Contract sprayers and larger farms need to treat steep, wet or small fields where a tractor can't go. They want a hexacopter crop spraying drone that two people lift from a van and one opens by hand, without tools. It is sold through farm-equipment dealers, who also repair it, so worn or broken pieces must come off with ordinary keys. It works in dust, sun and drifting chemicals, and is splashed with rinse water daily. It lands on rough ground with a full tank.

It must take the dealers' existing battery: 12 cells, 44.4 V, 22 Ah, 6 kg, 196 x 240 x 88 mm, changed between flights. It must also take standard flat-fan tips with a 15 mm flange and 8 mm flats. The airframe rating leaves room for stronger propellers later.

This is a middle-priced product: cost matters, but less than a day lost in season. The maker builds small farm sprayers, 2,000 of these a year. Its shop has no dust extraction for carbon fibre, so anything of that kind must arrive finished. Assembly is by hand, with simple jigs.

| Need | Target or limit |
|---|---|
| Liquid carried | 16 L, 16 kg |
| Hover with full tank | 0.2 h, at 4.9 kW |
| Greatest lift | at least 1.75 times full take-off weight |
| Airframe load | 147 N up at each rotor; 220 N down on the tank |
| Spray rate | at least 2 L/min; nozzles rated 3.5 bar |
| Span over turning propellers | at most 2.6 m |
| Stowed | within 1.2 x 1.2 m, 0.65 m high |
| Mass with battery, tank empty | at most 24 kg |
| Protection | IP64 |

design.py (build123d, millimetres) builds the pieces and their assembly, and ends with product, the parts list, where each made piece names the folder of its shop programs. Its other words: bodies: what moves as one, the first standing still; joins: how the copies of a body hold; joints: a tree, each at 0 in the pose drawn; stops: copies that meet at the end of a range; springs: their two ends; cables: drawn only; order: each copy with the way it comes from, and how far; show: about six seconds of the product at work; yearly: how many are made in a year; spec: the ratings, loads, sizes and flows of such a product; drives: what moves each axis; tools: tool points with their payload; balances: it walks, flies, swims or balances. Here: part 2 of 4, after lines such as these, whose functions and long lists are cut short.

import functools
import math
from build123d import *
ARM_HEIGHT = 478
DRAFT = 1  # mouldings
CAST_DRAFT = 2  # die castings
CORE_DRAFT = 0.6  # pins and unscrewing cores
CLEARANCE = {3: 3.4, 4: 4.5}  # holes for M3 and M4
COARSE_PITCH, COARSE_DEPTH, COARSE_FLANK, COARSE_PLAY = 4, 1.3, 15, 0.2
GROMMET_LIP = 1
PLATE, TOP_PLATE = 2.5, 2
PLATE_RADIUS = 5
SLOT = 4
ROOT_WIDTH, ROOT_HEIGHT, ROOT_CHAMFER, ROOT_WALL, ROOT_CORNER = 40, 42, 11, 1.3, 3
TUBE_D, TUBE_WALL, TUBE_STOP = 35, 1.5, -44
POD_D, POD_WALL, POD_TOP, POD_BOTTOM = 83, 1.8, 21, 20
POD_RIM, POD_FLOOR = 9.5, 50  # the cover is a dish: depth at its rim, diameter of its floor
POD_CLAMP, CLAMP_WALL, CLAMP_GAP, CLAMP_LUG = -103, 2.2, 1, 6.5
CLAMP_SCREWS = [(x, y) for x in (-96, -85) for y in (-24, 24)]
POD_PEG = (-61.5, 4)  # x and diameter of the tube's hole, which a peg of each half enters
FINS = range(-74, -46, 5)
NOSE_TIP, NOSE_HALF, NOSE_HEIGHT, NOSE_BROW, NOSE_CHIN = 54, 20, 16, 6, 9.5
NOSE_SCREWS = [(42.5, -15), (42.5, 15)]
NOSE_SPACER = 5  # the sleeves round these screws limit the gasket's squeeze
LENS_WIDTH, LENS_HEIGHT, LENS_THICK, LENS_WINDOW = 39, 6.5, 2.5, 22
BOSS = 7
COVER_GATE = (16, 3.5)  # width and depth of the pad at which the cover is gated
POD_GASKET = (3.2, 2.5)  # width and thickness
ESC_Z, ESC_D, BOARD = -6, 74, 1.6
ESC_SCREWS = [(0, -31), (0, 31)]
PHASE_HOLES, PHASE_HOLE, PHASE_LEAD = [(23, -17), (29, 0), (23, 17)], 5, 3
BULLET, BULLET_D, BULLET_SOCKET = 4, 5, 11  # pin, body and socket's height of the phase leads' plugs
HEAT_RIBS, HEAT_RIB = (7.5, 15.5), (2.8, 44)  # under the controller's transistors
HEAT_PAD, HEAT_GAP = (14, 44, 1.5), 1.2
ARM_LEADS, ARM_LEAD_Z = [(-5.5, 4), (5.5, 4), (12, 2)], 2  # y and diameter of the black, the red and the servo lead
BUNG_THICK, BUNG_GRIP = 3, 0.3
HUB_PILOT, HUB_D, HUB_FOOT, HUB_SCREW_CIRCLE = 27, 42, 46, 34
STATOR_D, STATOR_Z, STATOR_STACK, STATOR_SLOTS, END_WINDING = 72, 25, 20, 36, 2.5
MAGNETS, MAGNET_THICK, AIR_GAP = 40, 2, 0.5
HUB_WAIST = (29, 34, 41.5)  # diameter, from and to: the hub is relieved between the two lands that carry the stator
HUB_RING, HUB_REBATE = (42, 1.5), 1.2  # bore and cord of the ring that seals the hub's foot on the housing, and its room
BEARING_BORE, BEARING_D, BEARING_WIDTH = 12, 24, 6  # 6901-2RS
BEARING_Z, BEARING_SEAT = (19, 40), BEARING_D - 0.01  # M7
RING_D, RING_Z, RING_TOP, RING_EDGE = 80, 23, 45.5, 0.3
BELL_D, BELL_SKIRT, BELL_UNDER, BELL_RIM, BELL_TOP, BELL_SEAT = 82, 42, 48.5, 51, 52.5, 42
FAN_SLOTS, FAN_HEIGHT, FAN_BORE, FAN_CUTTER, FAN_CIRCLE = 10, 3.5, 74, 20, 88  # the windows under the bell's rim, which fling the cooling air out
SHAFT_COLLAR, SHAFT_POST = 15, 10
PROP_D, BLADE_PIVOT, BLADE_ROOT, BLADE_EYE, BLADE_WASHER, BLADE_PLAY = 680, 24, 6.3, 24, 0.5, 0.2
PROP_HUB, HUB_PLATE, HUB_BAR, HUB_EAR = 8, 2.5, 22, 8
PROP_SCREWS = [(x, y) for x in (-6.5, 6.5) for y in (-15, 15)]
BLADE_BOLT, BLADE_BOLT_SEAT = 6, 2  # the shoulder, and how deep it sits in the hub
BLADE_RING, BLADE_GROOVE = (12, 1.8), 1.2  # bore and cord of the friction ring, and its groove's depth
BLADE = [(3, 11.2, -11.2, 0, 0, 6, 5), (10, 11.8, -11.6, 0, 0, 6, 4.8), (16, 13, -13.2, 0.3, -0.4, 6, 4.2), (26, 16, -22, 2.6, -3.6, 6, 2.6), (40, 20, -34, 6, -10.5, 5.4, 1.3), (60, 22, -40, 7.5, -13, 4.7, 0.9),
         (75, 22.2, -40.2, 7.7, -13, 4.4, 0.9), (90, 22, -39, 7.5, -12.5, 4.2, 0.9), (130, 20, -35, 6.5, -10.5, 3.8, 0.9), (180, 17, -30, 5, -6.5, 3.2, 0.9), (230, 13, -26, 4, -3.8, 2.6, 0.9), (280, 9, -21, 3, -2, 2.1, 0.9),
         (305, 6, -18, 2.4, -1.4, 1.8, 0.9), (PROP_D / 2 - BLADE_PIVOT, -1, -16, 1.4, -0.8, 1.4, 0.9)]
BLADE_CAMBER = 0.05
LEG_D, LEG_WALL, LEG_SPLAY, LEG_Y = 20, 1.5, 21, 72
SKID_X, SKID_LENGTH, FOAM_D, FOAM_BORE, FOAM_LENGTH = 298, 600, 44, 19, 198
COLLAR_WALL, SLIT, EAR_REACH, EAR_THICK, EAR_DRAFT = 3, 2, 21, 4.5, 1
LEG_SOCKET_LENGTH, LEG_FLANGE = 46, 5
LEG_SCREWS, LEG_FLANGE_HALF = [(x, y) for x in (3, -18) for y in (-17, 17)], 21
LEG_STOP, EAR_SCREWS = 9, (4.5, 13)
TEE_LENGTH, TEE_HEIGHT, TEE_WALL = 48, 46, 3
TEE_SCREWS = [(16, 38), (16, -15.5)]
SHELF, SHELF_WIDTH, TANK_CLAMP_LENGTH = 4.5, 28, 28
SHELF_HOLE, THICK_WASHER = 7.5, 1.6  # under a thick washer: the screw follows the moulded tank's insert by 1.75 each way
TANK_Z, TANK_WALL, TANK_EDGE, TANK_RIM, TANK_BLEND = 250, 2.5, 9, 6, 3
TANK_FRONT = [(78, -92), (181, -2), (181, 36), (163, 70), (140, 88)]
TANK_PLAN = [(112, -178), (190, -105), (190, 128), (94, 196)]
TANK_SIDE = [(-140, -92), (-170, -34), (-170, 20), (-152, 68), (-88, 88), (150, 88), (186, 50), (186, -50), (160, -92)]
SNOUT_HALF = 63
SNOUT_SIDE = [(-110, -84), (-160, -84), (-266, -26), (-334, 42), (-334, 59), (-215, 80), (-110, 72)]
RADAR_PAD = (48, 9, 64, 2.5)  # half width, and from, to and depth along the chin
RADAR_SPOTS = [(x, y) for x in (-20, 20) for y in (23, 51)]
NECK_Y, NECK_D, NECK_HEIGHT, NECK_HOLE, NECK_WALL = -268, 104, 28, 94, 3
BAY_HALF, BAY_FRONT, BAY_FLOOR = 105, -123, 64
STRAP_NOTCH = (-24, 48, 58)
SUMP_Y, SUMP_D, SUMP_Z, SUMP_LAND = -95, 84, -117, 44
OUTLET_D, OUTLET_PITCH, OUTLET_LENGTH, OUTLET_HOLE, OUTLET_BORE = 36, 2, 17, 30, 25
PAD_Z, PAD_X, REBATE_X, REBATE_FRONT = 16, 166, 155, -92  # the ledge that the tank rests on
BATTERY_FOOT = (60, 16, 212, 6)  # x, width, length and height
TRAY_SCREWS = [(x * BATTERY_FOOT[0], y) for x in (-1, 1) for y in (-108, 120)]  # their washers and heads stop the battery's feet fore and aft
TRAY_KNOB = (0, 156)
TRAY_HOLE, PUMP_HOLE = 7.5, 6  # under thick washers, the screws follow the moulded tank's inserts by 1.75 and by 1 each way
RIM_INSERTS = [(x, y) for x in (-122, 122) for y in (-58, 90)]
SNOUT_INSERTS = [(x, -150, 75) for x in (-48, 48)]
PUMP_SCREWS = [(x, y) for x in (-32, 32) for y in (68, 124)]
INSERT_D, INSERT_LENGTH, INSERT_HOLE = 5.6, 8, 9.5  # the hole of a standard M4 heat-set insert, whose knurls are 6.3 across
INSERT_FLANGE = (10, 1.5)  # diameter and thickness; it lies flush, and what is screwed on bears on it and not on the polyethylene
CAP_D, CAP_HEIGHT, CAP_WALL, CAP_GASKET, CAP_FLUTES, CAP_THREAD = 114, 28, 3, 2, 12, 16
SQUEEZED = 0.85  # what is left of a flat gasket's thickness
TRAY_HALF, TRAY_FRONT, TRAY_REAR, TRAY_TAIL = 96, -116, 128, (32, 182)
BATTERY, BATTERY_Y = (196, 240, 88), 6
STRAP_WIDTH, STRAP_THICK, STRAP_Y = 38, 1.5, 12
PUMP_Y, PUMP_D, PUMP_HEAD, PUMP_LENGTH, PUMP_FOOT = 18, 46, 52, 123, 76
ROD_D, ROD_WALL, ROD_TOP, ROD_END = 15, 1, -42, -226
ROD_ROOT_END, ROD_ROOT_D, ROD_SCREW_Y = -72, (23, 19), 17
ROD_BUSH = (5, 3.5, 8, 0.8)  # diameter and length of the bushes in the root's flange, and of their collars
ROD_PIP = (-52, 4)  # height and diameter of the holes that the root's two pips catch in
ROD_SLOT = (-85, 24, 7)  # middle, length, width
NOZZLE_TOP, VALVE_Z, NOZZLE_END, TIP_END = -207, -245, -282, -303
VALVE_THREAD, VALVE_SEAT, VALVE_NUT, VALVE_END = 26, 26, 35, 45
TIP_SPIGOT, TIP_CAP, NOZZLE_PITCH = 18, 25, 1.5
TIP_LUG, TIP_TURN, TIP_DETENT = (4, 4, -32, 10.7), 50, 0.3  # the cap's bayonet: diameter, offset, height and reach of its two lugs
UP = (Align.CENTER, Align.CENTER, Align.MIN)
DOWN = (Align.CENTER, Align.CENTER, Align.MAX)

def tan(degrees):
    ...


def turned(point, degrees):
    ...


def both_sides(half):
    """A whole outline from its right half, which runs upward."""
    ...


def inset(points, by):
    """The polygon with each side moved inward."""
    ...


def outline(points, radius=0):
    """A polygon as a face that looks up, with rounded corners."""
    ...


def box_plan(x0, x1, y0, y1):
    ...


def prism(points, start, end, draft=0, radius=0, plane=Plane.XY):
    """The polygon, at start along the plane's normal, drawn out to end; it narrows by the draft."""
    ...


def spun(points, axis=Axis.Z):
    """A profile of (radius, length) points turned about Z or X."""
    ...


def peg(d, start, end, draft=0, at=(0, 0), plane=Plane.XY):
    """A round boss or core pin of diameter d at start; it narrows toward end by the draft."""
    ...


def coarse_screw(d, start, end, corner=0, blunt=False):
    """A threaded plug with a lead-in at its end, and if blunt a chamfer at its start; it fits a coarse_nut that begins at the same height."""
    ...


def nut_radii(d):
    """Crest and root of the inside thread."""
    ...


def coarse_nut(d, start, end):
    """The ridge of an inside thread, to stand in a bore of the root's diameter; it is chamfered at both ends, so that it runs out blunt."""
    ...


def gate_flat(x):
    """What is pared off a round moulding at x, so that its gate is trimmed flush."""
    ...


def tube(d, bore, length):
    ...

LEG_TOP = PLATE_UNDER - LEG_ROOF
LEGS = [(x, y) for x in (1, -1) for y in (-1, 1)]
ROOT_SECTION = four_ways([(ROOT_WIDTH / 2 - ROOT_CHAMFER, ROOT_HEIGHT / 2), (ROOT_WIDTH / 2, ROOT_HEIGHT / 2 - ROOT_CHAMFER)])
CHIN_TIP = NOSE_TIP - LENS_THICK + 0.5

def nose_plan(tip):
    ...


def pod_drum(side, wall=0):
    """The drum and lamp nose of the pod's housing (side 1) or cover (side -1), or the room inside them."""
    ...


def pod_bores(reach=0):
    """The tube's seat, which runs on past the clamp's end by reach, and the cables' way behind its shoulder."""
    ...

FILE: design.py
def pod_half(side):
    """What housing and cover share: the drum and half of the tube clamp."""
    with BuildPart() as half:
        add(pod_drum(side))
        add(peg(TUBE_D + 2 * CLAMP_WALL, POD_CLAMP, -POD_FLOOR / 2 + 3, plane=Plane.YZ))
        add(prism(box_plan(POD_CLAMP + 1.5, CLAMP_SCREWS[-1][0] + 5.5, -28.5, 28.5), 0, side * CLAMP_LUG, CAST_DRAFT, 4))
        for x in FINS:
            reach = TUBE_D / 2 + CLAMP_WALL + 2.5 + (x - FINS[0]) / 8
            add(prism(box_plan(x - 1.1, x + 1.1, -reach, reach), 0, side * 11, CAST_DRAFT))
            add(spun([(0, x - 0.6), (TUBE_D / 2 + CLAMP_WALL + 0.7, x - 0.5), (TUBE_D / 2 + CLAMP_WALL + 0.7, x + 0.5), (0, x + 0.6)], Axis.X))
        add([pod_drum(side, POD_WALL), *pod_bores()], mode=Mode.SUBTRACT)
        add(peg(POD_PEG[1], side * (TUBE_D / 2 + 0.3), side * (TUBE_D / 2 - TUBE_WALL - 0.5), CAST_DRAFT, (POD_PEG[0], 0)))
        add([prism(box_plan(x - 3, x + 3, y - math.copysign(3, y), 2 * y), 0, side * NOSE_HEIGHT, -CAST_DRAFT, 2.5) & pod_drum(side, POD_WALL / 2) for x, y in NOSE_SCREWS])
        split(bisect_by=Plane.XY.offset(side * CLAMP_GAP), keep=Keep.TOP if side > 0 else Keep.BOTTOM)
    return half.part


HUB_SCREWS = [turned((HUB_SCREW_CIRCLE / 2, 0), 45 + 90 * k) for k in range(4)]
NOSE_TAP, ESC_TAP = 7.5, 7.5


def make_pod_housing(drilled=True):
    with BuildPart() as housing:
        add(pod_half(1))
        add([peg(BOSS - 0.8, ESC_Z + BOARD, POD_TOP - POD_WALL + 0.5, -DRAFT, p) for p in ESC_SCREWS])
        add([peg(d, POD_TOP, POD_TOP - POD_WALL - 1, -CAST_DRAFT, p) for d, p in [(HUB_PILOT + 0.1, (0, 0)), *[(PHASE_HOLE, p) for p in PHASE_HOLES]]], mode=Mode.SUBTRACT)
        if drilled:
            add([peg(CLEARANCE[3], POD_TOP, POD_TOP - POD_WALL - 1, at=p) for p in HUB_SCREWS] + [peg(CLEARANCE[3], 0, CLAMP_LUG, at=p) for p in CLAMP_SCREWS], mode=Mode.SUBTRACT)
            add([peg(3, 0, NOSE_TAP, at=p) for p in NOSE_SCREWS] + [peg(3, ESC_Z, ESC_Z + BOARD + ESC_TAP, at=p) for p in ESC_SCREWS], mode=Mode.SUBTRACT)
    return housing.part


ROD_SCREWS = [(0, -ROD_SCREW_Y), (0, ROD_SCREW_Y)]
COVER_TAP = 5.5  # these holes are blind, so that none passes the gasket by


def lens_window():
    return prism(box_plan(CHIN_TIP - 4, CHIN_TIP + 3, -LENS_WINDOW / 2, LENS_WINDOW / 2), -LENS_HEIGHT - CLAMP_GAP, -CLAMP_GAP, -CAST_DRAFT)


def make_pod_cover(drilled=True):
    with BuildPart() as cover:
        add(pod_half(-1))
        add([peg(BOSS - 0.4, ESC_Z - 4, -POD_BOTTOM + 1, -CAST_DRAFT, p) for p in ROD_SCREWS])
        ribs = [prism(box_plan(x - HEAT_RIB[0] / 2, x + HEAT_RIB[0] / 2, -HEAT_RIB[1] / 2, HEAT_RIB[1] / 2), ESC_Z - HEAT_GAP, -POD_BOTTOM, -CAST_DRAFT) for x in HEAT_RIBS]
        add([rib & pod_drum(-1, POD_WALL / 2) for rib in ribs])
        add(prism(box_plan(-COVER_GATE[0] / 2, COVER_GATE[0] / 2, POD_D / 2 - 1.4, POD_D / 2 + 0.1), -CLAMP_GAP, -COVER_GATE[1], CAST_DRAFT))
        add(lens_window(), mode=Mode.SUBTRACT)
        if drilled:
            add([peg(3, 0, -CLAMP_LUG, at=p) for p in CLAMP_SCREWS], mode=Mode.SUBTRACT)
            add([peg(3, -POD_BOTTOM, COVER_TAP - POD_BOTTOM, at=p) for p in ROD_SCREWS], mode=Mode.SUBTRACT)
            add([peg(CLEARANCE[3], 0, -POD_BOTTOM, at=p) for p in NOSE_SCREWS], mode=Mode.SUBTRACT)
    return cover.part


def make_pod_gasket():
    """Its nose lies between the housing's brow and the lens, and its two tails against the tube."""
    tube_side = TUBE_D / 2 - 0.3
    with BuildPart() as gasket:
        with BuildSketch():
            Circle(POD_D / 2 - 0.2)
            add(outline(inset(nose_plan(NOSE_TIP), 0.2), 3.5))
            add(outline(box_plan(TUBE_STOP - 8, 0, -tube_side - POD_GASKET[0], tube_side + POD_GASKET[0])))
            Circle(POD_D / 2 - 0.2 - POD_GASKET[0], mode=Mode.SUBTRACT)
            add(outline(box_plan(-POD_D, 0, -tube_side, tube_side)), mode=Mode.SUBTRACT)
            with Locations(*NOSE_SCREWS):
                Circle(NOSE_SPACER / 2, mode=Mode.SUBTRACT)
        extrude(amount=POD_GASKET[1])
    return gasket.part


def bung(plan):
    """Shuts a tube, and grips the arm's three leads."""
    with BuildPart() as disc:
        with BuildSketch():
            add(plan)
            for y, d in ARM_LEADS:
                with Locations((-ARM_LEAD_Z, y)):
                    Circle(d / 2 - 0.1, mode=Mode.SUBTRACT)
        extrude(amount=BUNG_THICK)
    return disc.part


def make_lead_bung():
    return bung(Face(Wire.make_circle(TUBE_D / 2 - TUBE_WALL + BUNG_GRIP)))


def make_root_bung():
    """It keeps out of the body what enters an open fold."""
    return bung(outline(inset([(z, y) for y, z in ROOT_SECTION], ROOT_WALL - BUNG_GRIP), ROOT_CORNER - ROOT_WALL + BUNG_GRIP))


def make_phase_socket():
    return spun([(0, -BOARD), (ESC_LEAD_HOLE / 2 - 0.05, -BOARD), (ESC_LEAD_HOLE / 2 - 0.05, 0), (BULLET_D / 2, 0), (BULLET_D / 2, BULLET_SOCKET), (BULLET / 2 + 0.3, BULLET_SOCKET),
                 (BULLET / 2, BULLET_SOCKET - 0.5), (BULLET / 2, 2), (0, 2)])


def make_phase_plug():
    """Its sleeve reaches up to the grommet, which backs it when the controller is pushed on."""
    top = POD_TOP - POD_WALL - GROMMET_LIP - ESC_Z - BOARD
    return spun([(0, 3), (BULLET / 2 - 0.8, 3), (BULLET / 2 + 0.01, 4), (BULLET / 2 + 0.01, BULLET_SOCKET), (BULLET_D / 2, BULLET_SOCKET), (BULLET_D / 2, top), (0, top)])


def make_heat_pad():
    with BuildPart() as pad:
        Box(*HEAT_PAD, align=DOWN)
    return pad.part


def make_lamp_lens():
    """x = 0 is the cover's front wall; the lens drops into its notch and the housing holds it down."""
    neck, back = LENS_WINDOW / 2 - 0.05, -POD_WALL - 0.5
    with BuildPart() as lens:
        add(prism(both_sides([(LENS_WIDTH / 2, 0.15), (LENS_WIDTH / 2 - 0.5, 1.4), (LENS_WIDTH / 2 - 3, LENS_THICK)]), 0, -LENS_HEIGHT, DRAFT).rotate(Axis.Z, -90))
        for y in (-1, 1):
            add(prism(box_plan(back - 1, 1, y * (neck - 1.8), y * (neck + 0.2)), 0, -LENS_HEIGHT, CAST_DRAFT))
            add(prism(box_plan(back - 1.4, back, y * (neck - 1.5), y * (neck + 1.4)), 0, -LENS_HEIGHT, 0.5))
    return lens.part


# ---- Motors and propellers ----

HUB_TOP = BEARING_Z[1] + BEARING_WIDTH
HUB_TAP = 10
RING_BORE = STATOR_D + 2 * (AIR_GAP + MAGNET_THICK)
BLADE_Z = BELL_TOP + PROP_HUB + BLADE_WASHER + BLADE_ROOT / 2
HUB_PLATE_Z = BLADE_Z + BLADE_ROOT / 2 + BLADE_PLAY + BLADE_WASHER
# (radius, height) round the section
STATOR_HUB_OUTSIDE = [(HUB_PILOT / 2 - 0.3, BEARING_Z[0]), (HUB_PILOT / 2, BEARING_Z[0] + 0.3), (HUB_PILOT / 2, POD_TOP), (HUB_RING[0] / 2, POD_TOP), (HUB_RING[0] / 2, POD_TOP + HUB_REBATE),
                      (HUB_FOOT / 2, POD_TOP + HUB_REBATE), (HUB_FOOT / 2, STATOR_Z), (HUB_D / 2 - 0.02, STATOR_Z), (HUB_D / 2 - 0.02, HUB_TOP - 0.5), (HUB_D / 2 - 0.52, HUB_TOP)]
STATOR_HUB_INSIDE = [(BEARING_D / 2 + 0.3, HUB_TOP), (BEARING_SEAT / 2, HUB_TOP - 0.3), (BEARING_SEAT / 2, BEARING_Z[1]), (BEARING_D / 2 - 1.5, BEARING_Z[1]), (BEARING_D / 2 - 1.5, BEARING_Z[0] + BEARING_WIDTH),
                     (BEARING_SEAT / 2, BEARING_Z[0] + BEARING_WIDTH), (BEARING_SEAT / 2, BEARING_Z[0] + 0.3), (BEARING_D / 2 + 0.3, BEARING_Z[0])]


def make_stator_hub():
    with BuildPart() as hub:
        add(spun(STATOR_HUB_OUTSIDE + STATOR_HUB_INSIDE))
        add(spun(box_plan(HUB_WAIST[0] / 2, HUB_D, *HUB_WAIST[1:])), mode=Mode.SUBTRACT)
        add([peg(3, POD_TOP, POD_TOP + HUB_TAP, at=p) for p in HUB_SCREWS], mode=Mode.SUBTRACT)
    return hub.part


def make_stator():
    root = STATOR_D / 2 - 10
    with BuildPart() as stator:
        with BuildSketch():
            Circle(STATOR_D / 2)
            Circle(HUB_D / 2, mode=Mode.SUBTRACT)
            with PolarLocations(STATOR_D / 2, STATOR_SLOTS):
                Rectangle(3, 1.6, mode=Mode.SUBTRACT)
        extrude(amount=STATOR_STACK)
        add([spun([(root, z), (STATOR_D / 2 - 1.6, z), (STATOR_D / 2 - 2.6, z + way * END_WINDING), (root + 1, z + way * END_WINDING)]) for z, way in ((0, -1), (STATOR_STACK, 1))])
    return stator.part


def make_magnet_ring():
    with BuildPart() as ring:
        with BuildSketch():
            Circle(RING_BORE / 2 - 0.02)
            Circle(STATOR_D / 2 + AIR_GAP, mode=Mode.SUBTRACT)
            with PolarLocations(STATOR_D / 2 + AIR_GAP, MAGNETS):
                Rectangle(2, 0.8, mode=Mode.SUBTRACT)
        extrude(amount=STATOR_STACK)
    return ring.part


def make_rotor_ring():
    with BuildPart() as ring:
        add(tube(RING_D, RING_BORE, RING_TOP - RING_Z))
        chamfer(ring.edges().filter_by(GeomType.CIRCLE), RING_EDGE)
    return ring.part


BELL_OUTSIDE = [(BELL_D / 2, BELL_SKIRT), (BELL_D / 2, BELL_RIM - 1), (BELL_D / 2 - 1, BELL_RIM), (BELL_SEAT / 2, BELL_TOP), (BEARING_BORE / 2, BELL_TOP)]
BELL_INSIDE = [(BEARING_BORE / 2, BELL_UNDER + 0.3), (BEARING_BORE / 2 + 0.3, BELL_UNDER), (FAN_BORE / 2, BELL_UNDER), (FAN_BORE / 2, RING_TOP), (RING_D / 2 + 0.02, RING_TOP), (RING_D / 2 + 0.02, BELL_SKIRT)]


def make_bell():
    with BuildPart() as bell:
        add(spun(BELL_OUTSIDE + BELL_INSIDE))
        add([peg(3, BELL_TOP, BELL_SKIRT, at=p) for p in PROP_SCREWS], mode=Mode.SUBTRACT)
        with BuildSketch(Plane.XY.offset(BELL_UNDER)), PolarLocations(FAN_CIRCLE / 2, FAN_SLOTS):
            Circle(FAN_CUTTER / 2)
        extrude(amount=-FAN_HEIGHT, mode=Mode.SUBTRACT)
    return bell.part


SHAFT_END = BEARING_Z[0] + 0.3  # short of the bearing's face: the thrust screw clamps both inner rings and their spacer against the collar
SHAFT_TAP, SHAFT_PRESS = 12, 0.04
JOURNAL = BEARING_BORE - 0.02  # f6: it slides through the bearings by hand
SHAFT = [(BEARING_BORE / 2 - 0.5, SHAFT_END), (JOURNAL / 2, SHAFT_END + 0.5), (JOURNAL / 2, HUB_TOP), (SHAFT_COLLAR / 2, HUB_TOP), (SHAFT_COLLAR / 2, BELL_UNDER), (BEARING_BORE / 2 + SHAFT_PRESS / 2, BELL_UNDER),
         (BEARING_BORE / 2 + SHAFT_PRESS / 2, BELL_TOP - 0.6), (SHAFT_POST / 2 - 0.02, BELL_TOP - 0.2), (SHAFT_POST / 2 - 0.02, HUB_PLATE_Z - 0.5), (SHAFT_POST / 2 - 0.52, HUB_PLATE_Z)]


def make_motor_shaft():
    with BuildPart() as shaft:
        add(spun([(0, SHAFT_END), *SHAFT, (0, HUB_PLATE_Z)]))
        add([peg(4, SHAFT_END, SHAFT_END + SHAFT_TAP), peg(4, HUB_PLATE_Z, HUB_PLATE_Z - SHAFT_TAP)], mode=Mode.SUBTRACT)
    return shaft.part


BEARING_SPACER = (SHAFT_COLLAR, BEARING_BORE + 0.1, BEARING_Z[1] - BEARING_Z[0] - BEARING_WIDTH)


def make_bearing_spacer():
    """As long as the hub's land between the outer rings, so that the thrust screw loads no balls."""
    return tube(*BEARING_SPACER)


BLADE_PIVOTS = [(BLADE_PIVOT, 0), (-BLADE_PIVOT, 0)]


def make_propeller_hub():
    with BuildPart() as hub:
        with BuildSketch() as plan:
            SlotCenterToCenter(2 * BLADE_PIVOT, HUB_BAR)
            RectangleRounded(2 * PROP_SCREWS[-1][0] + HUB_EAR, 2 * PROP_SCREWS[-1][1] + HUB_EAR, 3)
            fillet(plan.vertices().filter_by(lambda v: abs(abs(v.Y) - HUB_BAR / 2) < 0.01 and abs(v.X) < BLADE_PIVOT - 1), 3.5)
            Circle(SHAFT_POST / 2, mode=Mode.SUBTRACT)
            with Locations(*PROP_SCREWS):
                Circle(CLEARANCE[3] / 2, mode=Mode.SUBTRACT)
            with Locations(*BLADE_PIVOTS):
                Circle(5 / 2, mode=Mode.SUBTRACT)
        extrude(amount=PROP_HUB)
        add([peg(BLADE_BOLT, PROP_HUB, PROP_HUB - BLADE_BOLT_SEAT, at=p) for p in BLADE_PIVOTS], mode=Mode.SUBTRACT)
    return hub.part


def make_hub_plate():
    with BuildPart() as plate:
        with BuildSketch():
            SlotCenterToCenter(2 * BLADE_PIVOT, HUB_BAR)
            Circle(CLEARANCE[4] / 2, mode=Mode.SUBTRACT)
            with Locations(*BLADE_PIVOTS):
                Circle(BLADE_BOLT / 2 + 0.1, mode=Mode.SUBTRACT)
        extrude(amount=HUB_PLATE)
    return plate.part


def blade_camber(lead, trail, lead_z, trail_z):
    """The middle of the chord rises by so much; the flat root has none."""
    return min(abs(lead_z - trail_z) / 2.5, BLADE_CAMBER * (lead - trail))


def blade_section(x, lead, trail, lead_z, trail_z, thick, edge):
    """A cambered aerofoil with a land on each edge, which grows toward the root until the section fills the eye."""
    camber = blade_camber(lead, trail, lead_z, trail_z)
    curves = []
    for side in (1, -1):
        points = []
        for t, full in ((0, 0), (0.06, 0.55), (0.3, 1), (0.65, 0.68), (1, 0)):
            middle = lead_z + (trail_z - lead_z) * t + 4 * camber * t * (1 - t)
            points.append(Vector(x, lead + (trail - lead) * t, middle + side * (edge + (thick - edge) * full) / 2))
        curves.append(Edge.make_spline(points, parameters=[0, 0.09, 0.33, 0.66, 1]))
    return Wire([*curves, *(Edge.make_line(curves[0] @ end, curves[1] @ end) for end in (0, 1))])


@functools.cache
def make_blade_ccw():
    with BuildPart() as blade:
        add(Solid.make_loft([blade_section(*row) for row in BLADE]))
        with BuildSketch():
            Circle(BLADE_EYE / 2)
        extrude(amount=BLADE_ROOT / 2, both=True)
        add(gate_flat(-BLADE_EYE / 2), mode=Mode.SUBTRACT)
        face, floor, bore = BLADE_ROOT / 2, BLADE_ROOT / 2 - BLADE_GROOVE, BLADE_RING[0] / 2
        add([spun([(bore - 0.5, z * face), (bore - 0.3, z * floor), (bore + 2.3, z * floor), (bore + 2.5, z * face)]) for z in (-1, 1)], mode=Mode.SUBTRACT)  # the upper groove takes the friction ring
        Hole(BLADE_BOLT / 2 + 0.1)
    return blade.part


def make_blade_cw():
    with BuildPart() as blade:
        add(make_blade_ccw())
        mirror(about=Plane.XZ, mode=Mode.REPLACE)
    return blade.part


# ---- Tank ----

SNOUT_SLOPE = (SNOUT_SIDE[5][1] - SNOUT_SIDE[4][1]) / (SNOUT_SIDE[5][0] - SNOUT_SIDE[4][0])
NECK = Plane((0, NECK_Y, SNOUT_SIDE[4][1] + (NECK_Y - SNOUT_SIDE[4][0]) * SNOUT_SLOPE), x_dir=(1, 0, 0), z_dir=(0, -SNOUT_SLOPE, 1))
CHIN = Plane((0, *SNOUT_SIDE[2]), x_dir=(1, 0, 0), z_dir=(0, SNOUT_SIDE[2][1] - SNOUT_SIDE[3][1], SNOUT_SIDE[3][0] - SNOUT_SIDE[2][0]))
TANK_TOP, TANK_BELLY = TANK_FRONT[-1][1], TANK_FRONT[0][1]
# x, y, the face's height and the way it looks, for each brass insert
TANK_INSERTS = ([(x * PAD_X, y * LEG_Y, PAD_Z, -1) for x, y in LEGS] + [(*p, BAY_FLOOR, 1) for p in (*TRAY_SCREWS, TRAY_KNOB)] + [(*p, TANK_BELLY, -1) for p in PUMP_SCREWS]
                + [(*p, TANK_TOP, 1) for p in RIM_INSERTS] + [(*p, 1) for p in SNOUT_INSERTS])


@functools.cache
def tank_body(wall=0):
    """The tank as a solid, or the room inside it."""
    edge = TANK_EDGE - wall
    with BuildPart() as snout:
        add(prism(inset(SNOUT_SIDE, wall), wall - SNOUT_HALF, SNOUT_HALF - wall, plane=Plane.YZ))
        tip = SNOUT_SIDE[3][0]
        add(prism(inset(both_sides([(28, tip - 0.5), (SNOUT_HALF + 1, tip + 36), (SNOUT_HALF + 1, 0)]), wall), -100, 100), mode=Mode.INTERSECT)
        fillet(snout.edges(), edge - 3)
    with BuildPart() as body:
        add(prism(inset(both_sides(TANK_FRONT), wall), -200, 200, plane=Plane.XZ))
        add(prism(inset(both_sides(TANK_PLAN), wall), -100, 100), mode=Mode.INTERSECT)
        add(prism(inset(TANK_SIDE, wall), -200, 200, plane=Plane.YZ), mode=Mode.INTERSECT)
        fillet(body.edges(), edge)
        add(snout.part)
        fillet(body.edges(Select.NEW), TANK_BLEND + wall)
        funnel = [(SUMP_LAND / 2, SUMP_Z), (SUMP_D / 2 + 9, TANK_BELLY + 10), (SUMP_D / 2 - 9, TANK_BELLY + 30)]
        sump = inset(both_sides(funnel), wall)[:len(funnel)]
        add(spun([(0, sump[0][1]), *sump, (0, sump[-1][1])]).moved(Pos(0, SUMP_Y)))
        hollows = [prism(inset(box_plan(-BAY_HALF, BAY_HALF, BAY_FRONT, 230), -wall), BAY_FLOOR - wall, 120), prism(inset(box_plan(-200, 200, *STRAP_NOTCH[:2]), -wall), STRAP_NOTCH[2] - wall, 120),
                   *[prism(inset(box_plan(x * REBATE_X, x * 220, REBATE_FRONT, 230), -wall), PAD_Z + wall, -100) for x in (-1, 1)]]
        for hollow in hollows:
            add(hollow.fillet(4 + wall, hollow.edges()), mode=Mode.SUBTRACT)
            fillet(body.edges(Select.NEW), TANK_RIM - wall)
        add(prism(inset(box_plan(-RADAR_PAD[0], RADAR_PAD[0], *RADAR_PAD[1:3]), -wall / 2), -RADAR_PAD[3] - wall, 5, -40, 10 + wall / 2, CHIN), mode=Mode.SUBTRACT)
        add([peg(7, -RADAR_PAD[3] - wall, -RADAR_PAD[3] - wall - 1.5, 58, p, CHIN) for p in RADAR_SPOTS], mode=Mode.SUBTRACT)
        pins = [(peg(INSERT_D + 1.9 * wall, z + way, z - way * (INSERT_HOLE + 0.95 * wall), at=(x, y)), way) for x, y, z, way in TANK_INSERTS]
        add([pin.fillet(1.1 * wall, pin.edges().group_by(Axis.Z)[-(way < 0)]) if wall else pin for pin, way in pins], mode=Mode.SUBTRACT)
        if wall:
            fillet(body.edges(Select.NEW), 3.5)
        else:
            add([peg(INSERT_FLANGE[0], z + way, z - way * INSERT_FLANGE[1], at=(x, y)) for x, y, z, way in TANK_INSERTS], mode=Mode.SUBTRACT)
    return body.part


def make_tank():
    with BuildPart() as tank:
        add(tank_body())
        add(tank_body(TANK_WALL), mode=Mode.SUBTRACT)
        add([peg(NECK_HOLE, 1, -TANK_WALL - 1, plane=NECK), peg(OUTLET_HOLE, SUMP_Z, SUMP_Z + TANK_WALL + 1, at=(0, SUMP_Y))], mode=Mode.SUBTRACT)
    return tank.part


CAP_SEAT, CAP_RIM = NECK_HEIGHT + CAP_GASKET * SQUEEZED, CAP_WALL - CAP_HEIGHT
NECK_BORE, NECK_FLANGE = NECK_D - 2 * (COARSE_DEPTH + NECK_WALL), 3
VENT_HOLE = 3


def neck_core():
    bore, spigot = NECK_BORE / 2, NECK_HOLE / 2 - NECK_WALL
    return spun([(0, NECK_HEIGHT), (bore, NECK_HEIGHT), (bore - NECK_HEIGHT * tan(CORE_DRAFT), NECK_FLANGE + 2), (spigot, 0), (spigot - 0.1, -TANK_WALL), (0, -TANK_WALL)])


def make_filler_neck():  # a piece of its own, spin-welded to the tank
    lip, spigot, thread = NECK_D / 2 - COARSE_DEPTH - 0.3, NECK_HOLE / 2 - 0.05, CAP_SEAT + CAP_RIM
    with BuildPart() as neck:
        add(spun([(0, -TANK_WALL), (spigot - 0.6, -TANK_WALL), (spigot - 0.1, 0.6 - TANK_WALL), (spigot, 0), (NECK_D / 2 + 0.5, 0), (NECK_D / 2 + 0.5, NECK_FLANGE), (NECK_D / 2 + 0.1, thread - 0.3),
                  (lip, thread + 0.3), (lip, NECK_HEIGHT), (0, NECK_HEIGHT)]))
        add(coarse_screw(NECK_D, thread, NECK_HEIGHT - 2, blunt=True))
        add([neck_core(), gate_flat(NECK_D / 2 + 0.5)], mode=Mode.SUBTRACT)
    return neck.part


def cap_core():
    crest = nut_radii(NECK_D)[0] - 0.15
    return spun([(0, CAP_RIM), (crest, CAP_RIM), (crest + CAP_RIM * tan(CORE_DRAFT), 0), (11, 0), (10, 4), (0, 4)])


def make_filler_cap(threaded=True):
    """z = 0 is the face that bears on the gasket."""
    with BuildPart() as cap:
        add(peg(NECK_D + 2 * CAP_WALL, CAP_RIM, CAP_WALL, DRAFT))
        fillet(cap.edges().sort_by(Axis.Z)[-1], 2.5)
        flute = peg(14, CAP_RIM, 0, 2, (CAP_D / 2 - 7, 0))
        with PolarLocations(0, CAP_FLUTES):
            add(flute)
        add(spun([(0, CAP_WALL), (14, CAP_WALL), (12.5, CAP_WALL + 4), (0, CAP_WALL + 4)]))
        add(spun([(43, CAP_WALL), (46, CAP_WALL), (45.3, CAP_WALL + 1.5), (43.7, CAP_WALL + 1.5)]))
        spoke = prism(box_plan(-1.3, 1.3, 10, 44.5), CAP_WALL, CAP_WALL + 1.4, 10)
        with PolarLocations(0, 3):
            add(spoke)
        add([cap_core(), gate_flat(CAP_D / 2), *(peg(VENT_HOLE, 0, 10, at=(x, 0)) for x in (-5.5, 0, 5.5))], mode=Mode.SUBTRACT)
        if threaded:
            add(peg(2 * nut_radii(NECK_D)[1] + 0.1, CAP_RIM, -CAP_GASKET), mode=Mode.SUBTRACT)
            add(coarse_nut(NECK_D, CAP_RIM, CAP_RIM + CAP_THREAD))
    return cap.part


def make_cap_gasket():
    return tube(NECK_D - 2, NECK_HOLE - 4, CAP_GASKET)


def make_vent_valve():
    """Lets air in through the cap's two breather holes."""
    return spun([(0, 3), (5, 3), (8.5, 3.6), (8.5, 4), (VENT_HOLE / 2, 4), (VENT_HOLE / 2, CAP_WALL + 4), (2.1, CAP_WALL + 4), (0.8, CAP_WALL + 6), (0, CAP_WALL + 6)])


PORT_THREAD, PORT_PITCH, PORT_LENGTH, PORT_DRILL = 13.16, 1.337, 7, 11.8  # G1/4
OUTLET_GASKET, OUTLET_CAP, OUTLET_RUN_OUT, PORT_BOSS, STRAINER_D = 1.5, 13, 3.5, 9, 21
STRAINER_FLANGE = (25, 1)  # it lies in the cap, under the gasket
OUTLET_SEAT = SUMP_Z - OUTLET_LENGTH - OUTLET_GASKET * SQUEEZED
OUTLET_RELIEF = OUTLET_D / 2 - 1.5
# (radius, height) from the free end up to the weld
OUTLET_NECK = [(OUTLET_RELIEF, -OUTLET_LENGTH), (OUTLET_RELIEF, 3 - OUTLET_LENGTH), (OUTLET_D / 2, 4.2 - OUTLET_LENGTH), (OUTLET_D / 2, -5), (OUTLET_RELIEF, -5), (OUTLET_RELIEF, -2), (SUMP_LAND / 2 - 1, -2), (SUMP_LAND / 2 - 1, 0),
               (OUTLET_HOLE / 2 - 0.05, 0), (OUTLET_HOLE / 2 - 0.05, TANK_WALL)]


def make_outlet_neck():  # a piece of its own, spin-welded to the tank
    return spun([(OUTLET_BORE / 2, -OUTLET_LENGTH), *OUTLET_NECK, (OUTLET_BORE / 2, TANK_WALL)])

def make_outlet_cap(threaded=True):
    """z = 0 is the face that bears on the gasket."""
    with BuildPart() as cap:
        add(peg(OUTLET_D + 2 * CAP_WALL, OUTLET_CAP, -CAP_WALL, DRAFT))
        fillet(cap.edges().sort_by(Axis.Z)[0], 2)
        rib = peg(3, OUTLET_CAP, 0, 2, (OUTLET_D / 2 + CAP_WALL - 0.5, 0))
        with PolarLocations(0, 12):
            add(rib)
        add(peg(PORT_THREAD + 2 * CAP_WALL, 0, -PORT_BOSS, DRAFT))
        add([peg(OUTLET_D - OUTLET_PITCH, 0, OUTLET_CAP, -CORE_DRAFT), peg(PORT_DRILL + 0.2, 0, -PORT_BOSS, CORE_DRAFT), gate_flat(OUTLET_D / 2 + CAP_WALL + 1)], mode=Mode.SUBTRACT)
        add(peg(STRAINER_FLANGE[0] + 0.6, 0, -STRAINER_FLANGE[1]), mode=Mode.SUBTRACT)
        if threaded:
            add([peg(OUTLET_D, OUTLET_CAP, OUTLET_RUN_OUT), peg(PORT_THREAD, 0, -PORT_BOSS)], mode=Mode.SUBTRACT)
    return cap.part


def make_outlet_gasket():
    return tube(2 * OUTLET_RELIEF + 0.5, STRAINER_D, OUTLET_GASKET)


def make_strainer():
    r = STRAINER_D / 2
    with BuildPart() as basket:
        flange, foot = STRAINER_FLANGE[0] / 2, -STRAINER_FLANGE[1]
        add(spun([(r - 1, foot), (flange, foot), (flange, 0), (r, 0), (r, 44), (0, 44), (0, 43), (r - 1, 43)]))
        with Locations((0, 0, 24)), PolarLocations(r, 6):
            Box(6, 2, 30, mode=Mode.SUBTRACT)
    return basket.part


TRAY_PLAN = both_sides([(TRAY_HALF, TRAY_FRONT), (TRAY_HALF, TRAY_REAR), (TRAY_TAIL[0] + 10, TRAY_REAR), (TRAY_TAIL[0], TRAY_TAIL[1])])
# x, y, bearing and length of each slot
TRAY_SLOTS = [(s * 38, y, s * 35, 58) for s in (-1, 1) for y in range(-72, 91, 18)] + [(x, y, 90, 40) for x in (-84, 0, 84) for y in (-52, 8, 68)]


def make_battery_plate():
    with BuildPart() as plate:
        with BuildSketch():
            add(outline(TRAY_PLAN, 2 * PLATE_RADIUS))
            for x, y, bearing, length in TRAY_SLOTS:
                with Locations((x, y)):
                    SlotOverall(length, SLOT + 1, rotation=bearing, mode=Mode.SUBTRACT)
            with Locations(*TRAY_SCREWS, TRAY_KNOB):
                Circle(TRAY_HOLE / 2, mode=Mode.SUBTRACT)
        extrude(amount=PLATE)
    return plate.part


def make_battery():
    (wide, long, high), (foot_x, *foot) = BATTERY, BATTERY_FOOT
    with BuildPart() as pack:
        with Locations((0, 0, foot[2])):
            Box(wide, long, high - foot[2], align=UP)
        fillet(pack.edges(), 6)
        with GridLocations(2 * foot_x, 0, 2, 1):
            Box(*foot, align=UP)
        with Locations((0, 0, high / 2)), GridLocations(0, long, 1, 2), GridLocations(84, 0, 2, 1):
            Box(78, 3, high - 26, mode=Mode.SUBTRACT)
    return pack.part


def make_battery_strap():
    band = box_plan(-BATTERY[0] / 2, BATTERY[0] / 2, -PLATE, BATTERY[2])
    with BuildPart() as strap:
        with BuildSketch(Plane.XZ):
            add(outline(inset(band, -STRAP_THICK), 2 + STRAP_THICK))
            add(outline(band, 2), mode=Mode.SUBTRACT)
        extrude(amount=STRAP_WIDTH / 2, both=True)
    return strap.part


# The pump lies along z, head first; its feet are at +y.
PUMP_DROP, PUMP_HEAD_LENGTH, PUMP_PORT_Z, PUMP_PAD = 30, 40, 14, 4
PUMP_ROTOR = [(0, 26), (9, 26), (9, 34), (4, 34), (4, 48), (17, 48), (17, 88), (4, 88), (4, PUMP_LENGTH), (0, PUMP_LENGTH)]


def make_pump():
    with BuildPart() as pump:
        with BuildSketch():
            RectangleRounded(PUMP_HEAD, PUMP_HEAD, 10)
        extrude(amount=PUMP_HEAD_LENGTH)
        Cylinder(PUMP_D / 2, PUMP_LENGTH, align=UP)
        chamfer(pump.edges().group_by(Axis.Z)[-1], 3)
        Cylinder(9, 8, align=DOWN)  # the cap of the bypass valve
        for y in sorted({y - PUMP_Y for x, y in PUMP_SCREWS}):
            with Locations((0, PUMP_DROP - PUMP_PAD / 2, y)):
                Box(PUMP_FOOT, PUMP_PAD, 14)
            with Locations((0, PUMP_DROP - 8, y)):
                Box(24, 16, 14)
        add([peg(PUMP_HOLE, -PUMP_DROP, -PUMP_DROP + PUMP_PAD, at=(x, y - PUMP_Y), plane=Plane.XZ) for x, y in PUMP_SCREWS], mode=Mode.SUBTRACT)
        add([peg(PORT_THREAD, s * PUMP_HEAD / 2, s * 14, at=(0, PUMP_PORT_Z), plane=Plane.YZ) for s in (-1, 1)], mode=Mode.SUBTRACT)
        add([peg(6, -15, 15, at=(0, PUMP_PORT_Z), plane=Plane.YZ), spun([(r and r + (0.03 if r == 4 else 2.5), z + (0.2 if k in (2, 3, 6, 7, 8, 9) else -0.2)) for k, (r, z) in enumerate(PUMP_ROTOR)])], mode=Mode.SUBTRACT)
    return pump.part


def make_pump_rotor():
    with BuildPart() as rotor:
        add(spun([(0, 26), (4, 26), *PUMP_ROTOR[4:]]))
        add(peg(18, 26, 34, at=(1.5, 0)))  # the eccentric that rocks the diaphragm
    return rotor.part


# ---- Landing gear. Sockets and clamps are drawn with z along the leg; LEVEL is what lies level on the machine. ----

LEVEL = Plane((0, 0, 0), x_dir=(turned((1, 0), -LEG_SPLAY)[0], 0, turned((1, 0), -LEG_SPLAY)[1]), z_dir=(turned((0, 1), -LEG_SPLAY)[0], 0, turned((0, 1), -LEG_SPLAY)[1]))
LEG_SPAN = (ARM_HEIGHT + LEG_TOP - FOAM_D / 2) / math.cos(math.radians(LEG_SPLAY))
LEG_LENGTH = LEG_SPAN - LEG_STOP - LEG_D / 2
SHELF_Z = TANK_Z + PAD_Z - SHELF
SHELF_X = SKID_X - (SHELF_Z - FOAM_D / 2) * tan(LEG_SPLAY)
EAR_SCREW_X, EAR_FACE = EAR_REACH - 4.5, SLIT / 2 + EAR_THICK


def level_slab(low, high):
    return prism(box_plan(-100, 100, -100, 100), low, high, plane=LEVEL)


def leaning_plate(points, low, high, way):
    """A level plate whose edges are drafted along the leg; it narrows toward way."""
    squeeze = math.cos(math.radians(LEG_SPLAY))
    return prism([(x * squeeze, y) for x, y in points], -way * 12, way * 30, 1, 3.5) & level_slab(low, high)


def collar_core(end, reamed):
    """The leg's bore, cored small and then reamed."""
    return peg(LEG_D, end, -math.copysign(15, end)) if reamed else peg(LEG_D - 0.6, end, -math.copysign(15, end), 1)


def slit_collar(end, ears):
    """A collar from 10 before z = 0 to end, with its two ears toward ears (1 or -1) along x."""
    start = -math.copysign(10, end)
    with BuildPart() as collar:
        add(peg(LEG_D + 2 * COLLAR_WALL, end, start, -1))
        add(prism(box_plan(0, ears * EAR_REACH, -EAR_FACE, EAR_FACE), end, start, -EAR_DRAFT, 2))
    return collar.part


def slit(end, ears):
    return prism(box_plan(0, ears * (EAR_REACH + 12), -SLIT / 2 - 0.4, SLIT / 2 + 0.4), end, -math.copysign(12, end), 0.5)


def ear_planes(end, ears):
    """Where the heads of the two clamping screws bear."""
    return [Plane((ears * EAR_SCREW_X, -EAR_FACE - (z + 2) * tan(EAR_DRAFT), end - math.copysign(z, end)), x_dir=(1, 0, 0), z_dir=(0, -1, 0)) for z in EAR_SCREWS]


def ear_holes(end, ears):
    return [hole for p in ear_planes(end, ears) for hole in (peg(CLEARANCE[3], 0, -EAR_FACE, plane=p), peg(3, -EAR_FACE, -2 * EAR_FACE - 2, plane=p))]


def make_leg_socket(drilled=True):
    with BuildPart() as socket:
        add(slit_collar(-LEG_SOCKET_LENGTH, -1) & level_slab(0, -80))
        add(leaning_plate([(-22.5, -LEG_FLANGE_HALF), (7.5, -LEG_FLANGE_HALF), (13, -6), (13, 6), (7.5, LEG_FLANGE_HALF), (-22.5, LEG_FLANGE_HALF)], 0, -LEG_FLANGE, -1))
        add([collar_core(-LEG_SOCKET_LENGTH, False), slit(-LEG_SOCKET_LENGTH, -1)], mode=Mode.SUBTRACT)
        if drilled:
            add([spun([(0, -LEG_SOCKET_LENGTH), (LEG_D / 2, -LEG_SOCKET_LENGTH), (LEG_D / 2, -LEG_STOP), (0, LEG_D / 2 * tan(31) - LEG_STOP)]), *ear_holes(-LEG_SOCKET_LENGTH, -1), *(peg(CLEARANCE[3], 0, -LEG_FLANGE - 1, at=p, plane=LEVEL) for p in LEG_SCREWS)], mode=Mode.SUBTRACT)
    return socket.part


def make_tank_clamp(drilled=True):
    reach = PAD_X - SHELF_X
    with BuildPart() as clamp:
        add(slit_collar(TANK_CLAMP_LENGTH, 1) & level_slab(0, 80))
        add(leaning_plate(box_plan(reach - 7, 0, -SHELF_WIDTH / 2, SHELF_WIDTH / 2), 0, SHELF, 1))
        add([collar_core(TANK_CLAMP_LENGTH, drilled), slit(TANK_CLAMP_LENGTH, 1)], mode=Mode.SUBTRACT)
        if drilled:
            add([*ear_holes(TANK_CLAMP_LENGTH, 1), peg(SHELF_HOLE, 0, SHELF, at=(reach, 0), plane=LEVEL)], mode=Mode.SUBTRACT)
    return clamp.part


TEE_GAP, TEE_FLANGE, TEE_BOSS = 0.4, 4, 9.5


def make_tee_half():
    """x along the skid, y up the leg. Two halves face each other, so that each screw passes one and bites in the other."""
    outer = LEG_D + 2 * TEE_WALL
    with BuildPart() as tee:
        add([peg(outer, -TEE_LENGTH / 2, TEE_LENGTH / 2, plane=Plane.YZ), peg(outer - 0.6, 0, -TEE_HEIGHT, plane=Plane.XZ)])
        split(bisect_by=Plane.XY.offset(TEE_GAP))
        for x, y in TEE_SCREWS:
            add(prism(box_plan(-x - 4.5, x + 4.5, y - 4.5, y + 4.5), TEE_GAP, TEE_FLANGE, DRAFT, 3.5))
            add(peg(7, TEE_GAP, TEE_BOSS, DRAFT, (x, y)))
        add([peg(LEG_D, -TEE_LENGTH, TEE_LENGTH, plane=Plane.YZ), peg(LEG_D, -LEG_D / 2 + 3, -TEE_HEIGHT - 1, plane=Plane.XZ)], mode=Mode.SUBTRACT)
        add([hole for x, y in TEE_SCREWS for hole in (peg(2.45, 0, TEE_BOSS, CORE_DRAFT, (x, y)), peg(3.3, 0, TEE_FLANGE, CORE_DRAFT, (-x, y)))], mode=Mode.SUBTRACT)
    return tee.part


def make_skid_sleeve():
    return tube(FOAM_D, FOAM_BORE, FOAM_LENGTH)


def make_skid_plug():  # its ribs are drawn as they lie, pressed flat in the tube
    r = LEG_D / 2 - LEG_WALL
    return spun([(0, 3), (LEG_D / 2 - 1, 3), (LEG_D / 2, 2), (LEG_D / 2, 0), (r, 0), (r, -10), (r - 0.7, -11), (r - 1.5, -11), (r - 1.5, 0), (0, 0)])


# ---- Spray rods and nozzles ----

ROD_FLANGE, HOSE, FEED_HOSE, HOSE_WALL = 4, 8, 6, 1


def make_rod_root():
    top = -POD_BOTTOM
    with BuildPart() as root:
        with BuildSketch(Plane.XY.offset(top)):
            SlotCenterToCenter(2 * ROD_SCREW_Y, 12, rotation=90)
            Circle(ROD_ROOT_D[0] / 2 + 1.5)
            with Locations(*ROD_SCREWS):
                Circle(ROD_BUSH[0] / 2, mode=Mode.SUBTRACT)
        extrude(amount=-ROD_FLANGE)
        add(spun([(0, top), (ROD_ROOT_D[0] / 2, top), (ROD_ROOT_D[0] / 2, top - 15), (ROD_ROOT_D[1] / 2, ROD_ROOT_END), (0, ROD_ROOT_END)]))
        add([peg(ROD_D - 0.5, ROD_ROOT_END, ROD_TOP), peg(ROD_D - 2, top, ROD_TOP + 3, 1)], mode=Mode.SUBTRACT)
        add([peg(ROD_PIP[1] - 0.2, y * ROD_D / 2, y * (ROD_D / 2 - ROD_WALL), 20, (0, ROD_PIP[0]), Plane.XZ) for y in (-1, 1)])
    return root.part


def make_rod_bush():
    """The screw is tightened on it, and not on the silicone."""
    d, length, collar, thick = ROD_BUSH
    return spun([(1.6, 0), (d / 2, 0), (d / 2, length), (collar / 2, length), (collar / 2, length + thick), (1.6, length + thick)])


def make_drop_rod():
    with BuildPart() as rod:
        add(tube(ROD_D, ROD_D - 2 * ROD_WALL, ROD_TOP - ROD_END))
        with BuildSketch(Plane.YZ):
            with Locations((0, ROD_SLOT[0] - ROD_END)):
                SlotOverall(*ROD_SLOT[1:], rotation=90)
        extrude(amount=-ROD_D, mode=Mode.SUBTRACT)  # the hose enters here
        add([peg(3, 0, ROD_D, at=(0, NOZZLE_SCREW_Z - ROD_FLOOR), plane=Plane.YZ).rotate(Axis.Z, a) for a in (-120, 120)], mode=Mode.SUBTRACT)
        add(peg(ROD_PIP[1], -ROD_D, ROD_D, at=(0, ROD_PIP[0] - ROD_END), plane=Plane.XZ), mode=Mode.SUBTRACT)
    return rod.part


# The nozzle's pieces are drawn about the point where the valve's axis, x, meets the rod's.
DIAPHRAGM, VALVE_ROOM, SEAT_TUBE, PASSAGE = 1, 19, 8, 4
NOZZLE_FOOT, NOZZLE_HEAD, ROD_FLOOR = NOZZLE_END - VALVE_Z, NOZZLE_TOP - VALVE_Z, ROD_END - VALVE_Z
NOZZLE_SCREW_Z, NOZZLE_SCREW_X = NOZZLE_HEAD - 6, 13.5
BARB_THREAD, BARB_LENGTH, BARB_HEX, BARB_TAIL = 5, 10, 4, 14
VALVE_THREAD_START, TIP_CAP_TOP, TIP_COLLAR = 15, -26, -24.5
TIP_RIM, TIP_FLANGE, TIP_FLATS, TIP_GASKET, FILTER_FLANGE, FILTER_D = 15, 2, 8, 3, 1.5, 10  # the trade's standard tip and strainer
VALVE_SCREW = (VALVE_THREAD_START + 1.2, VALVE_SEAT - 3.5)  # from the relief to the pilot


def nozzle_cores():
    """The three rooms of the nozzle body: inlet from above, outlet below, and the valve's chamber with its seat."""
    inlet = spun([(0, 4.5), (1.95, 4.5), (2.1, ROD_FLOOR), (ROD_D / 2 + 0.1, ROD_FLOOR), (ROD_D / 2 + 0.28, NOZZLE_HEAD), (0, NOZZLE_HEAD)])
    outlet = spun([(0, -1), (PASSAGE / 2 - 0.3, -1), (PASSAGE / 2 + 0.2, -7), (FILTER_D / 2 - 1, -11), (FILTER_D / 2 + 0.6, -14), (FILTER_D / 2 + 0.85, NOZZLE_FOOT + FILTER_FLANGE),
                   (TIP_RIM / 2 + 0.1, NOZZLE_FOOT + FILTER_FLANGE), (TIP_RIM / 2 + 0.1, NOZZLE_FOOT), (0, NOZZLE_FOOT)])
    chamber = spun([(SEAT_TUBE / 2 + 0.2, 6), (VALVE_ROOM / 2 - 0.2, 6), (VALVE_ROOM / 2, VALVE_SEAT), (SEAT_TUBE / 2, VALVE_SEAT)], Axis.X)
    return inlet, outlet, chamber.fuse(peg(PASSAGE + 0.4, VALVE_SEAT, -2.5, 0.5, plane=Plane.YZ), peg(3.4, 7, 0, 0.5, (0, 6.8), Plane.YZ))


def make_nozzle_body(tapped=True):
    tip, valve, (lug, offset, height, reach) = TIP_SPIGOT / 2, VALVE_THREAD / 2, TIP_LUG
    with BuildPart() as body:
        add(spun([(0, NOZZLE_FOOT), (tip - 0.3, NOZZLE_FOOT), (tip, NOZZLE_FOOT + 0.8), (tip, TIP_COLLAR), (10.5, TIP_COLLAR),
                  (10.5, TIP_COLLAR + 2.5), (8, TIP_COLLAR + 2.5), (8, -12), (6, -10), (6, ROD_FLOOR - 3), (10.5, ROD_FLOOR - 3), (10.5, ROD_FLOOR), (9.5, ROD_FLOOR + 1), (9.5, NOZZLE_HEAD - 4), (10.5, NOZZLE_HEAD - 3), (10.5, NOZZLE_HEAD), (0, NOZZLE_HEAD)]))
        add(spun([(0, 3), (valve - 1, 3), (valve - 1, VALVE_SCREW[0]), (valve, VALVE_SCREW[0]), (valve, VALVE_SCREW[1]), (valve - 1, VALVE_SCREW[1] + 0.4), (valve - 1, VALVE_SEAT), (0, VALVE_SEAT)], Axis.X))
        add([peg(lug, 0, -s * reach, at=(s * offset, height), plane=Plane.XZ) & peg(2 * reach, NOZZLE_FOOT, TIP_COLLAR) for s in (1, -1)])
        add(peg(6.5, 0, NOZZLE_SCREW_X, at=(0, NOZZLE_SCREW_Z), plane=Plane.YZ))
        for core in (*nozzle_cores(), gate_flat(-10.5)):
            add(core, mode=Mode.SUBTRACT)
        add(peg(2.35, NOZZLE_SCREW_X, 0, CORE_DRAFT, (0, NOZZLE_SCREW_Z), Plane.YZ), mode=Mode.SUBTRACT)
        if tapped:
            add(peg(BARB_THREAD, ROD_FLOOR, ROD_FLOOR - BARB_LENGTH - 1.2), mode=Mode.SUBTRACT)
    return body.part


def make_hose_barb():
    r, step = FEED_HOSE / 2 - HOSE_WALL, BARB_TAIL / 4
    teeth = [p for n in (1, 2, 3) for p in ((r, BARB_HEX + n * step), (r + 0.4, BARB_HEX + n * step))]
    with BuildPart() as barb:
        with BuildSketch():
            RegularPolygon(4, 6, major_radius=False)
        extrude(amount=BARB_HEX)
        add(spun([(0, -BARB_LENGTH), (BARB_THREAD / 2, -BARB_LENGTH), (BARB_THREAD / 2, BARB_HEX), (r, BARB_HEX), *teeth, (r - 0.1, BARB_HEX + BARB_TAIL), (0, BARB_HEX + BARB_TAIL)]))
        Hole(1.25)
    return barb.part


def make_hose_ferrule():
    """As crimped, over the barb's teeth."""
    return tube(FEED_HOSE + 0.8, FEED_HOSE - 0.2, BARB_TAIL - 4)


SPRING_POCKET, SPRING_FLOOR, PLUNGER = 11, VALVE_END - 3.5, 2.5
VALVE_LIFT, STEM_HOLE = 1.5, 3
VALVE_SHOULDER = VALVE_SEAT + DIAPHRAGM * SQUEEZED
VALVE_TAP = VALVE_SCREW[1] + 1.5


def valve_cap_core():
    bore = (VALVE_THREAD - NOZZLE_PITCH) / 2
    return spun([(0, VALVE_THREAD_START), (bore + 0.12, VALVE_THREAD_START), (bore, VALVE_SHOULDER), (VALVE_ROOM / 2, VALVE_SHOULDER), (VALVE_ROOM / 2 - 1, VALVE_SHOULDER + VALVE_LIFT), (SPRING_POCKET / 2, VALVE_SHOULDER + VALVE_LIFT),
                 (SPRING_POCKET / 2 - 0.3, SPRING_FLOOR), (0, SPRING_FLOOR)])


def make_valve_cap(threaded=True):
    r, end = VALVE_THREAD / 2 + 2.4, VALVE_SHOULDER + 4
    with BuildPart() as cap:
        add(spun([(0, VALVE_THREAD_START), (r, VALVE_THREAD_START), (r - 0.3, end - 2.5), (r - 3, end), (7.8, end), (7.4, VALVE_END - 1), (6.4, VALVE_END), (0, VALVE_END)]))
        rib = peg(4.4, VALVE_THREAD_START, end - 2.6, 2, (VALVE_NUT / 2 - 2.2, 0))
        with PolarLocations(0, 8):
            add(rib)
        add([valve_cap_core(), gate_flat(VALVE_NUT / 2), peg(STEM_HOLE, SPRING_FLOOR, VALVE_END)], mode=Mode.SUBTRACT)
        if threaded:
            add(peg(VALVE_THREAD, VALVE_THREAD_START, VALVE_TAP), mode=Mode.SUBTRACT)
    return cap.part


def make_diaphragm():
    with BuildPart() as disc:
        Cylinder(VALVE_THREAD / 2 - 1, DIAPHRAGM, align=UP)
    return disc.part


SPRING_D, SPRING_WIRE, SPRING_FITTED, SPRING_FREE = 8.5, 0.7, SPRING_FLOOR - VALVE_SEAT - DIAPHRAGM - PLUNGER, 20


def make_valve_plunger():
    """Its stem runs in the cap's vent, and the stem's shoulder ends the lift."""
    r, stem, shoulder, end = SPRING_POCKET / 2 - 0.25, STEM_HOLE / 2 - 0.15, PLUNGER + SPRING_FITTED - VALVE_LIFT, VALVE_END - VALVE_SEAT - DIAPHRAGM - VALVE_LIFT
    return spun([(0, 0), (r, 0), (r - 0.05, PLUNGER), (2.1, PLUNGER), (2, shoulder), (stem, shoulder), (stem - 0.04, end), (0, end)])


def make_valve_spring():
    return tube(SPRING_D, SPRING_D - 2 * SPRING_WIRE, SPRING_FITTED)


TIP_SEAT = NOZZLE_FOOT - TIP_GASKET * SQUEEZED - TIP_FLANGE
TIP_D, TIP_KEY, TIP_CAP_END = 12, TIP_SEAT - 2.5, TIP_SEAT - 8


def tip_cap_core():
    """The body's room, the two grooves that let its lugs in, and the slot that keys the tip."""
    bore, (lug, offset, height, reach) = TIP_SPIGOT / 2 + 0.1, TIP_LUG
    with BuildPart() as core:
        add(spun([(0, TIP_CAP_TOP), (bore + 0.15, TIP_CAP_TOP), (bore, TIP_SEAT), (0, TIP_SEAT)]))
        groove = prism(box_plan(offset - lug / 2 - 0.2, offset + lug / 2 + 0.2, 0, TIP_CAP), height, TIP_CAP_TOP, -CORE_DRAFT) & peg(2 * reach + 0.4, height, TIP_CAP_TOP, -CORE_DRAFT)
        add([groove.rotate(Axis.Z, TIP_TURN + a) for a in (0, 180)])
        add(peg(TIP_D + 0.3, TIP_KEY, TIP_SEAT, -CORE_DRAFT) & prism(box_plan(-TIP_D, TIP_D, -TIP_FLATS / 2 - 0.05, TIP_FLATS / 2 + 0.05), TIP_KEY, TIP_SEAT, -CORE_DRAFT))
    return core.part


def bayonet_window(side):
    """A lug climbs the ramp against the gasket, and drops into the notch at the window's end."""
    lug, offset, height, reach = TIP_LUG
    end, free, ridge = offset + lug / 2, lug / 2 + 0.6, lug / 2 - TIP_DETENT
    with BuildPart() as window:
        with BuildSketch(Plane.XZ.offset(-4)), Locations((0, height)):
            add(outline([(end, -free), (end, 0), (offset, ridge), (1.5, ridge), (-1.5, free), (-7.2, free), (-7.2, -free)]))
            with Locations((offset, 0)):
                Circle(lug / 2)
        extrude(amount=-2 * TIP_CAP)
    return window.part.rotate(Axis.Z, 90 - 90 * side)


def make_tip_cap():
    """A quick cap: locked on the body's lugs, it holds the tip's slit across the track."""
    with BuildPart() as cap:
        add(spun([(0, TIP_CAP_TOP), (TIP_CAP / 2, TIP_CAP_TOP), (TIP_CAP / 2 - 0.6, NOZZLE_FOOT), (11.2, TIP_SEAT - 1), (8, TIP_CAP_END), (0, TIP_CAP_END)]))
        wing = prism(box_plan(5, 17, -1.4, 1.4), TIP_CAP_TOP, TIP_CAP_END, DRAFT) & spun([(0, TIP_CAP_TOP), (16.5, TIP_CAP_TOP), (16, NOZZLE_FOOT), (9.5, TIP_CAP_END), (0, TIP_CAP_END)])
        with PolarLocations(0, 4):
            add(wing)
        add([tip_cap_core(), peg(TIP_D + 1.2, TIP_KEY, TIP_CAP_END, -CORE_DRAFT), gate_flat(16.5), bayonet_window(1), bayonet_window(-1)], mode=Mode.SUBTRACT)
    return cap.part


def make_fan_tip():
    """The slit and the flats lie along x, across the track."""
    top, end = TIP_SEAT + TIP_FLANGE, TIP_END - VALVE_Z
    with BuildPart() as tip:
        add(spun([(2.5, top), (TIP_RIM / 2, top), (TIP_RIM / 2, TIP_SEAT), (TIP_D / 2, TIP_SEAT), (TIP_D / 2, TIP_CAP_END - 1), (2.5, end), (0.6, end), (0.6, end + 3), (2.5, end + 6)]))
        add([prism(box_plan(-TIP_D, TIP_D, s * TIP_FLATS / 2, s * TIP_D), TIP_SEAT, end) for s in (1, -1)], mode=Mode.SUBTRACT)
        with Locations((0, 0, end)):
            Box(TIP_D, 1.2, 3, mode=Mode.SUBTRACT)
    return tip.part


def make_tip_gasket():
    """A little wider than the cap's bore, so that it stays there and keeps the tip in."""
    return tube(TIP_SPIGOT + 1, FILTER_D - 2, TIP_GASKET)


def make_tip_filter():
    """A self-retaining strainer: its spigot is pushed into the gasket, so that it comes out with the cap."""
    r, shoulder, spigot = FILTER_D / 2, NOZZLE_FOOT + FILTER_FLANGE, NOZZLE_FOOT - 2
    with BuildPart() as basket:
        add(spun([(r - 1.8, spigot), (r - 0.8, spigot), (r - 0.8, NOZZLE_FOOT), (TIP_RIM / 2, NOZZLE_FOOT), (TIP_RIM / 2, shoulder), (r, shoulder), (r, -18), (0, -18), (0, -19), (r - 1, -19),
                  (r - 1, shoulder), (r - 1.8, NOZZLE_FOOT)]))
        with Locations((0, 0, -27)), PolarLocations(r, 4):
            Box(4, 2, 12, mode=Mode.SUBTRACT)
    return basket.part


# ---- Push-in fittings; each mouth carries a blue release collar ----

FITTING_D, FITTING_REACH, FITTING_DEPTH, ELBOW_AXIS = 15, 19, 13, 15.5


def collet(hose):
    """The outside of the release collar where it is caught in the fitting."""
    r = hose / 2 + 1.5
    return [(r, FITTING_REACH), (r, FITTING_REACH - 3), (r + 0.8, FITTING_REACH - 3), (r + 0.8, FITTING_REACH - 4)]
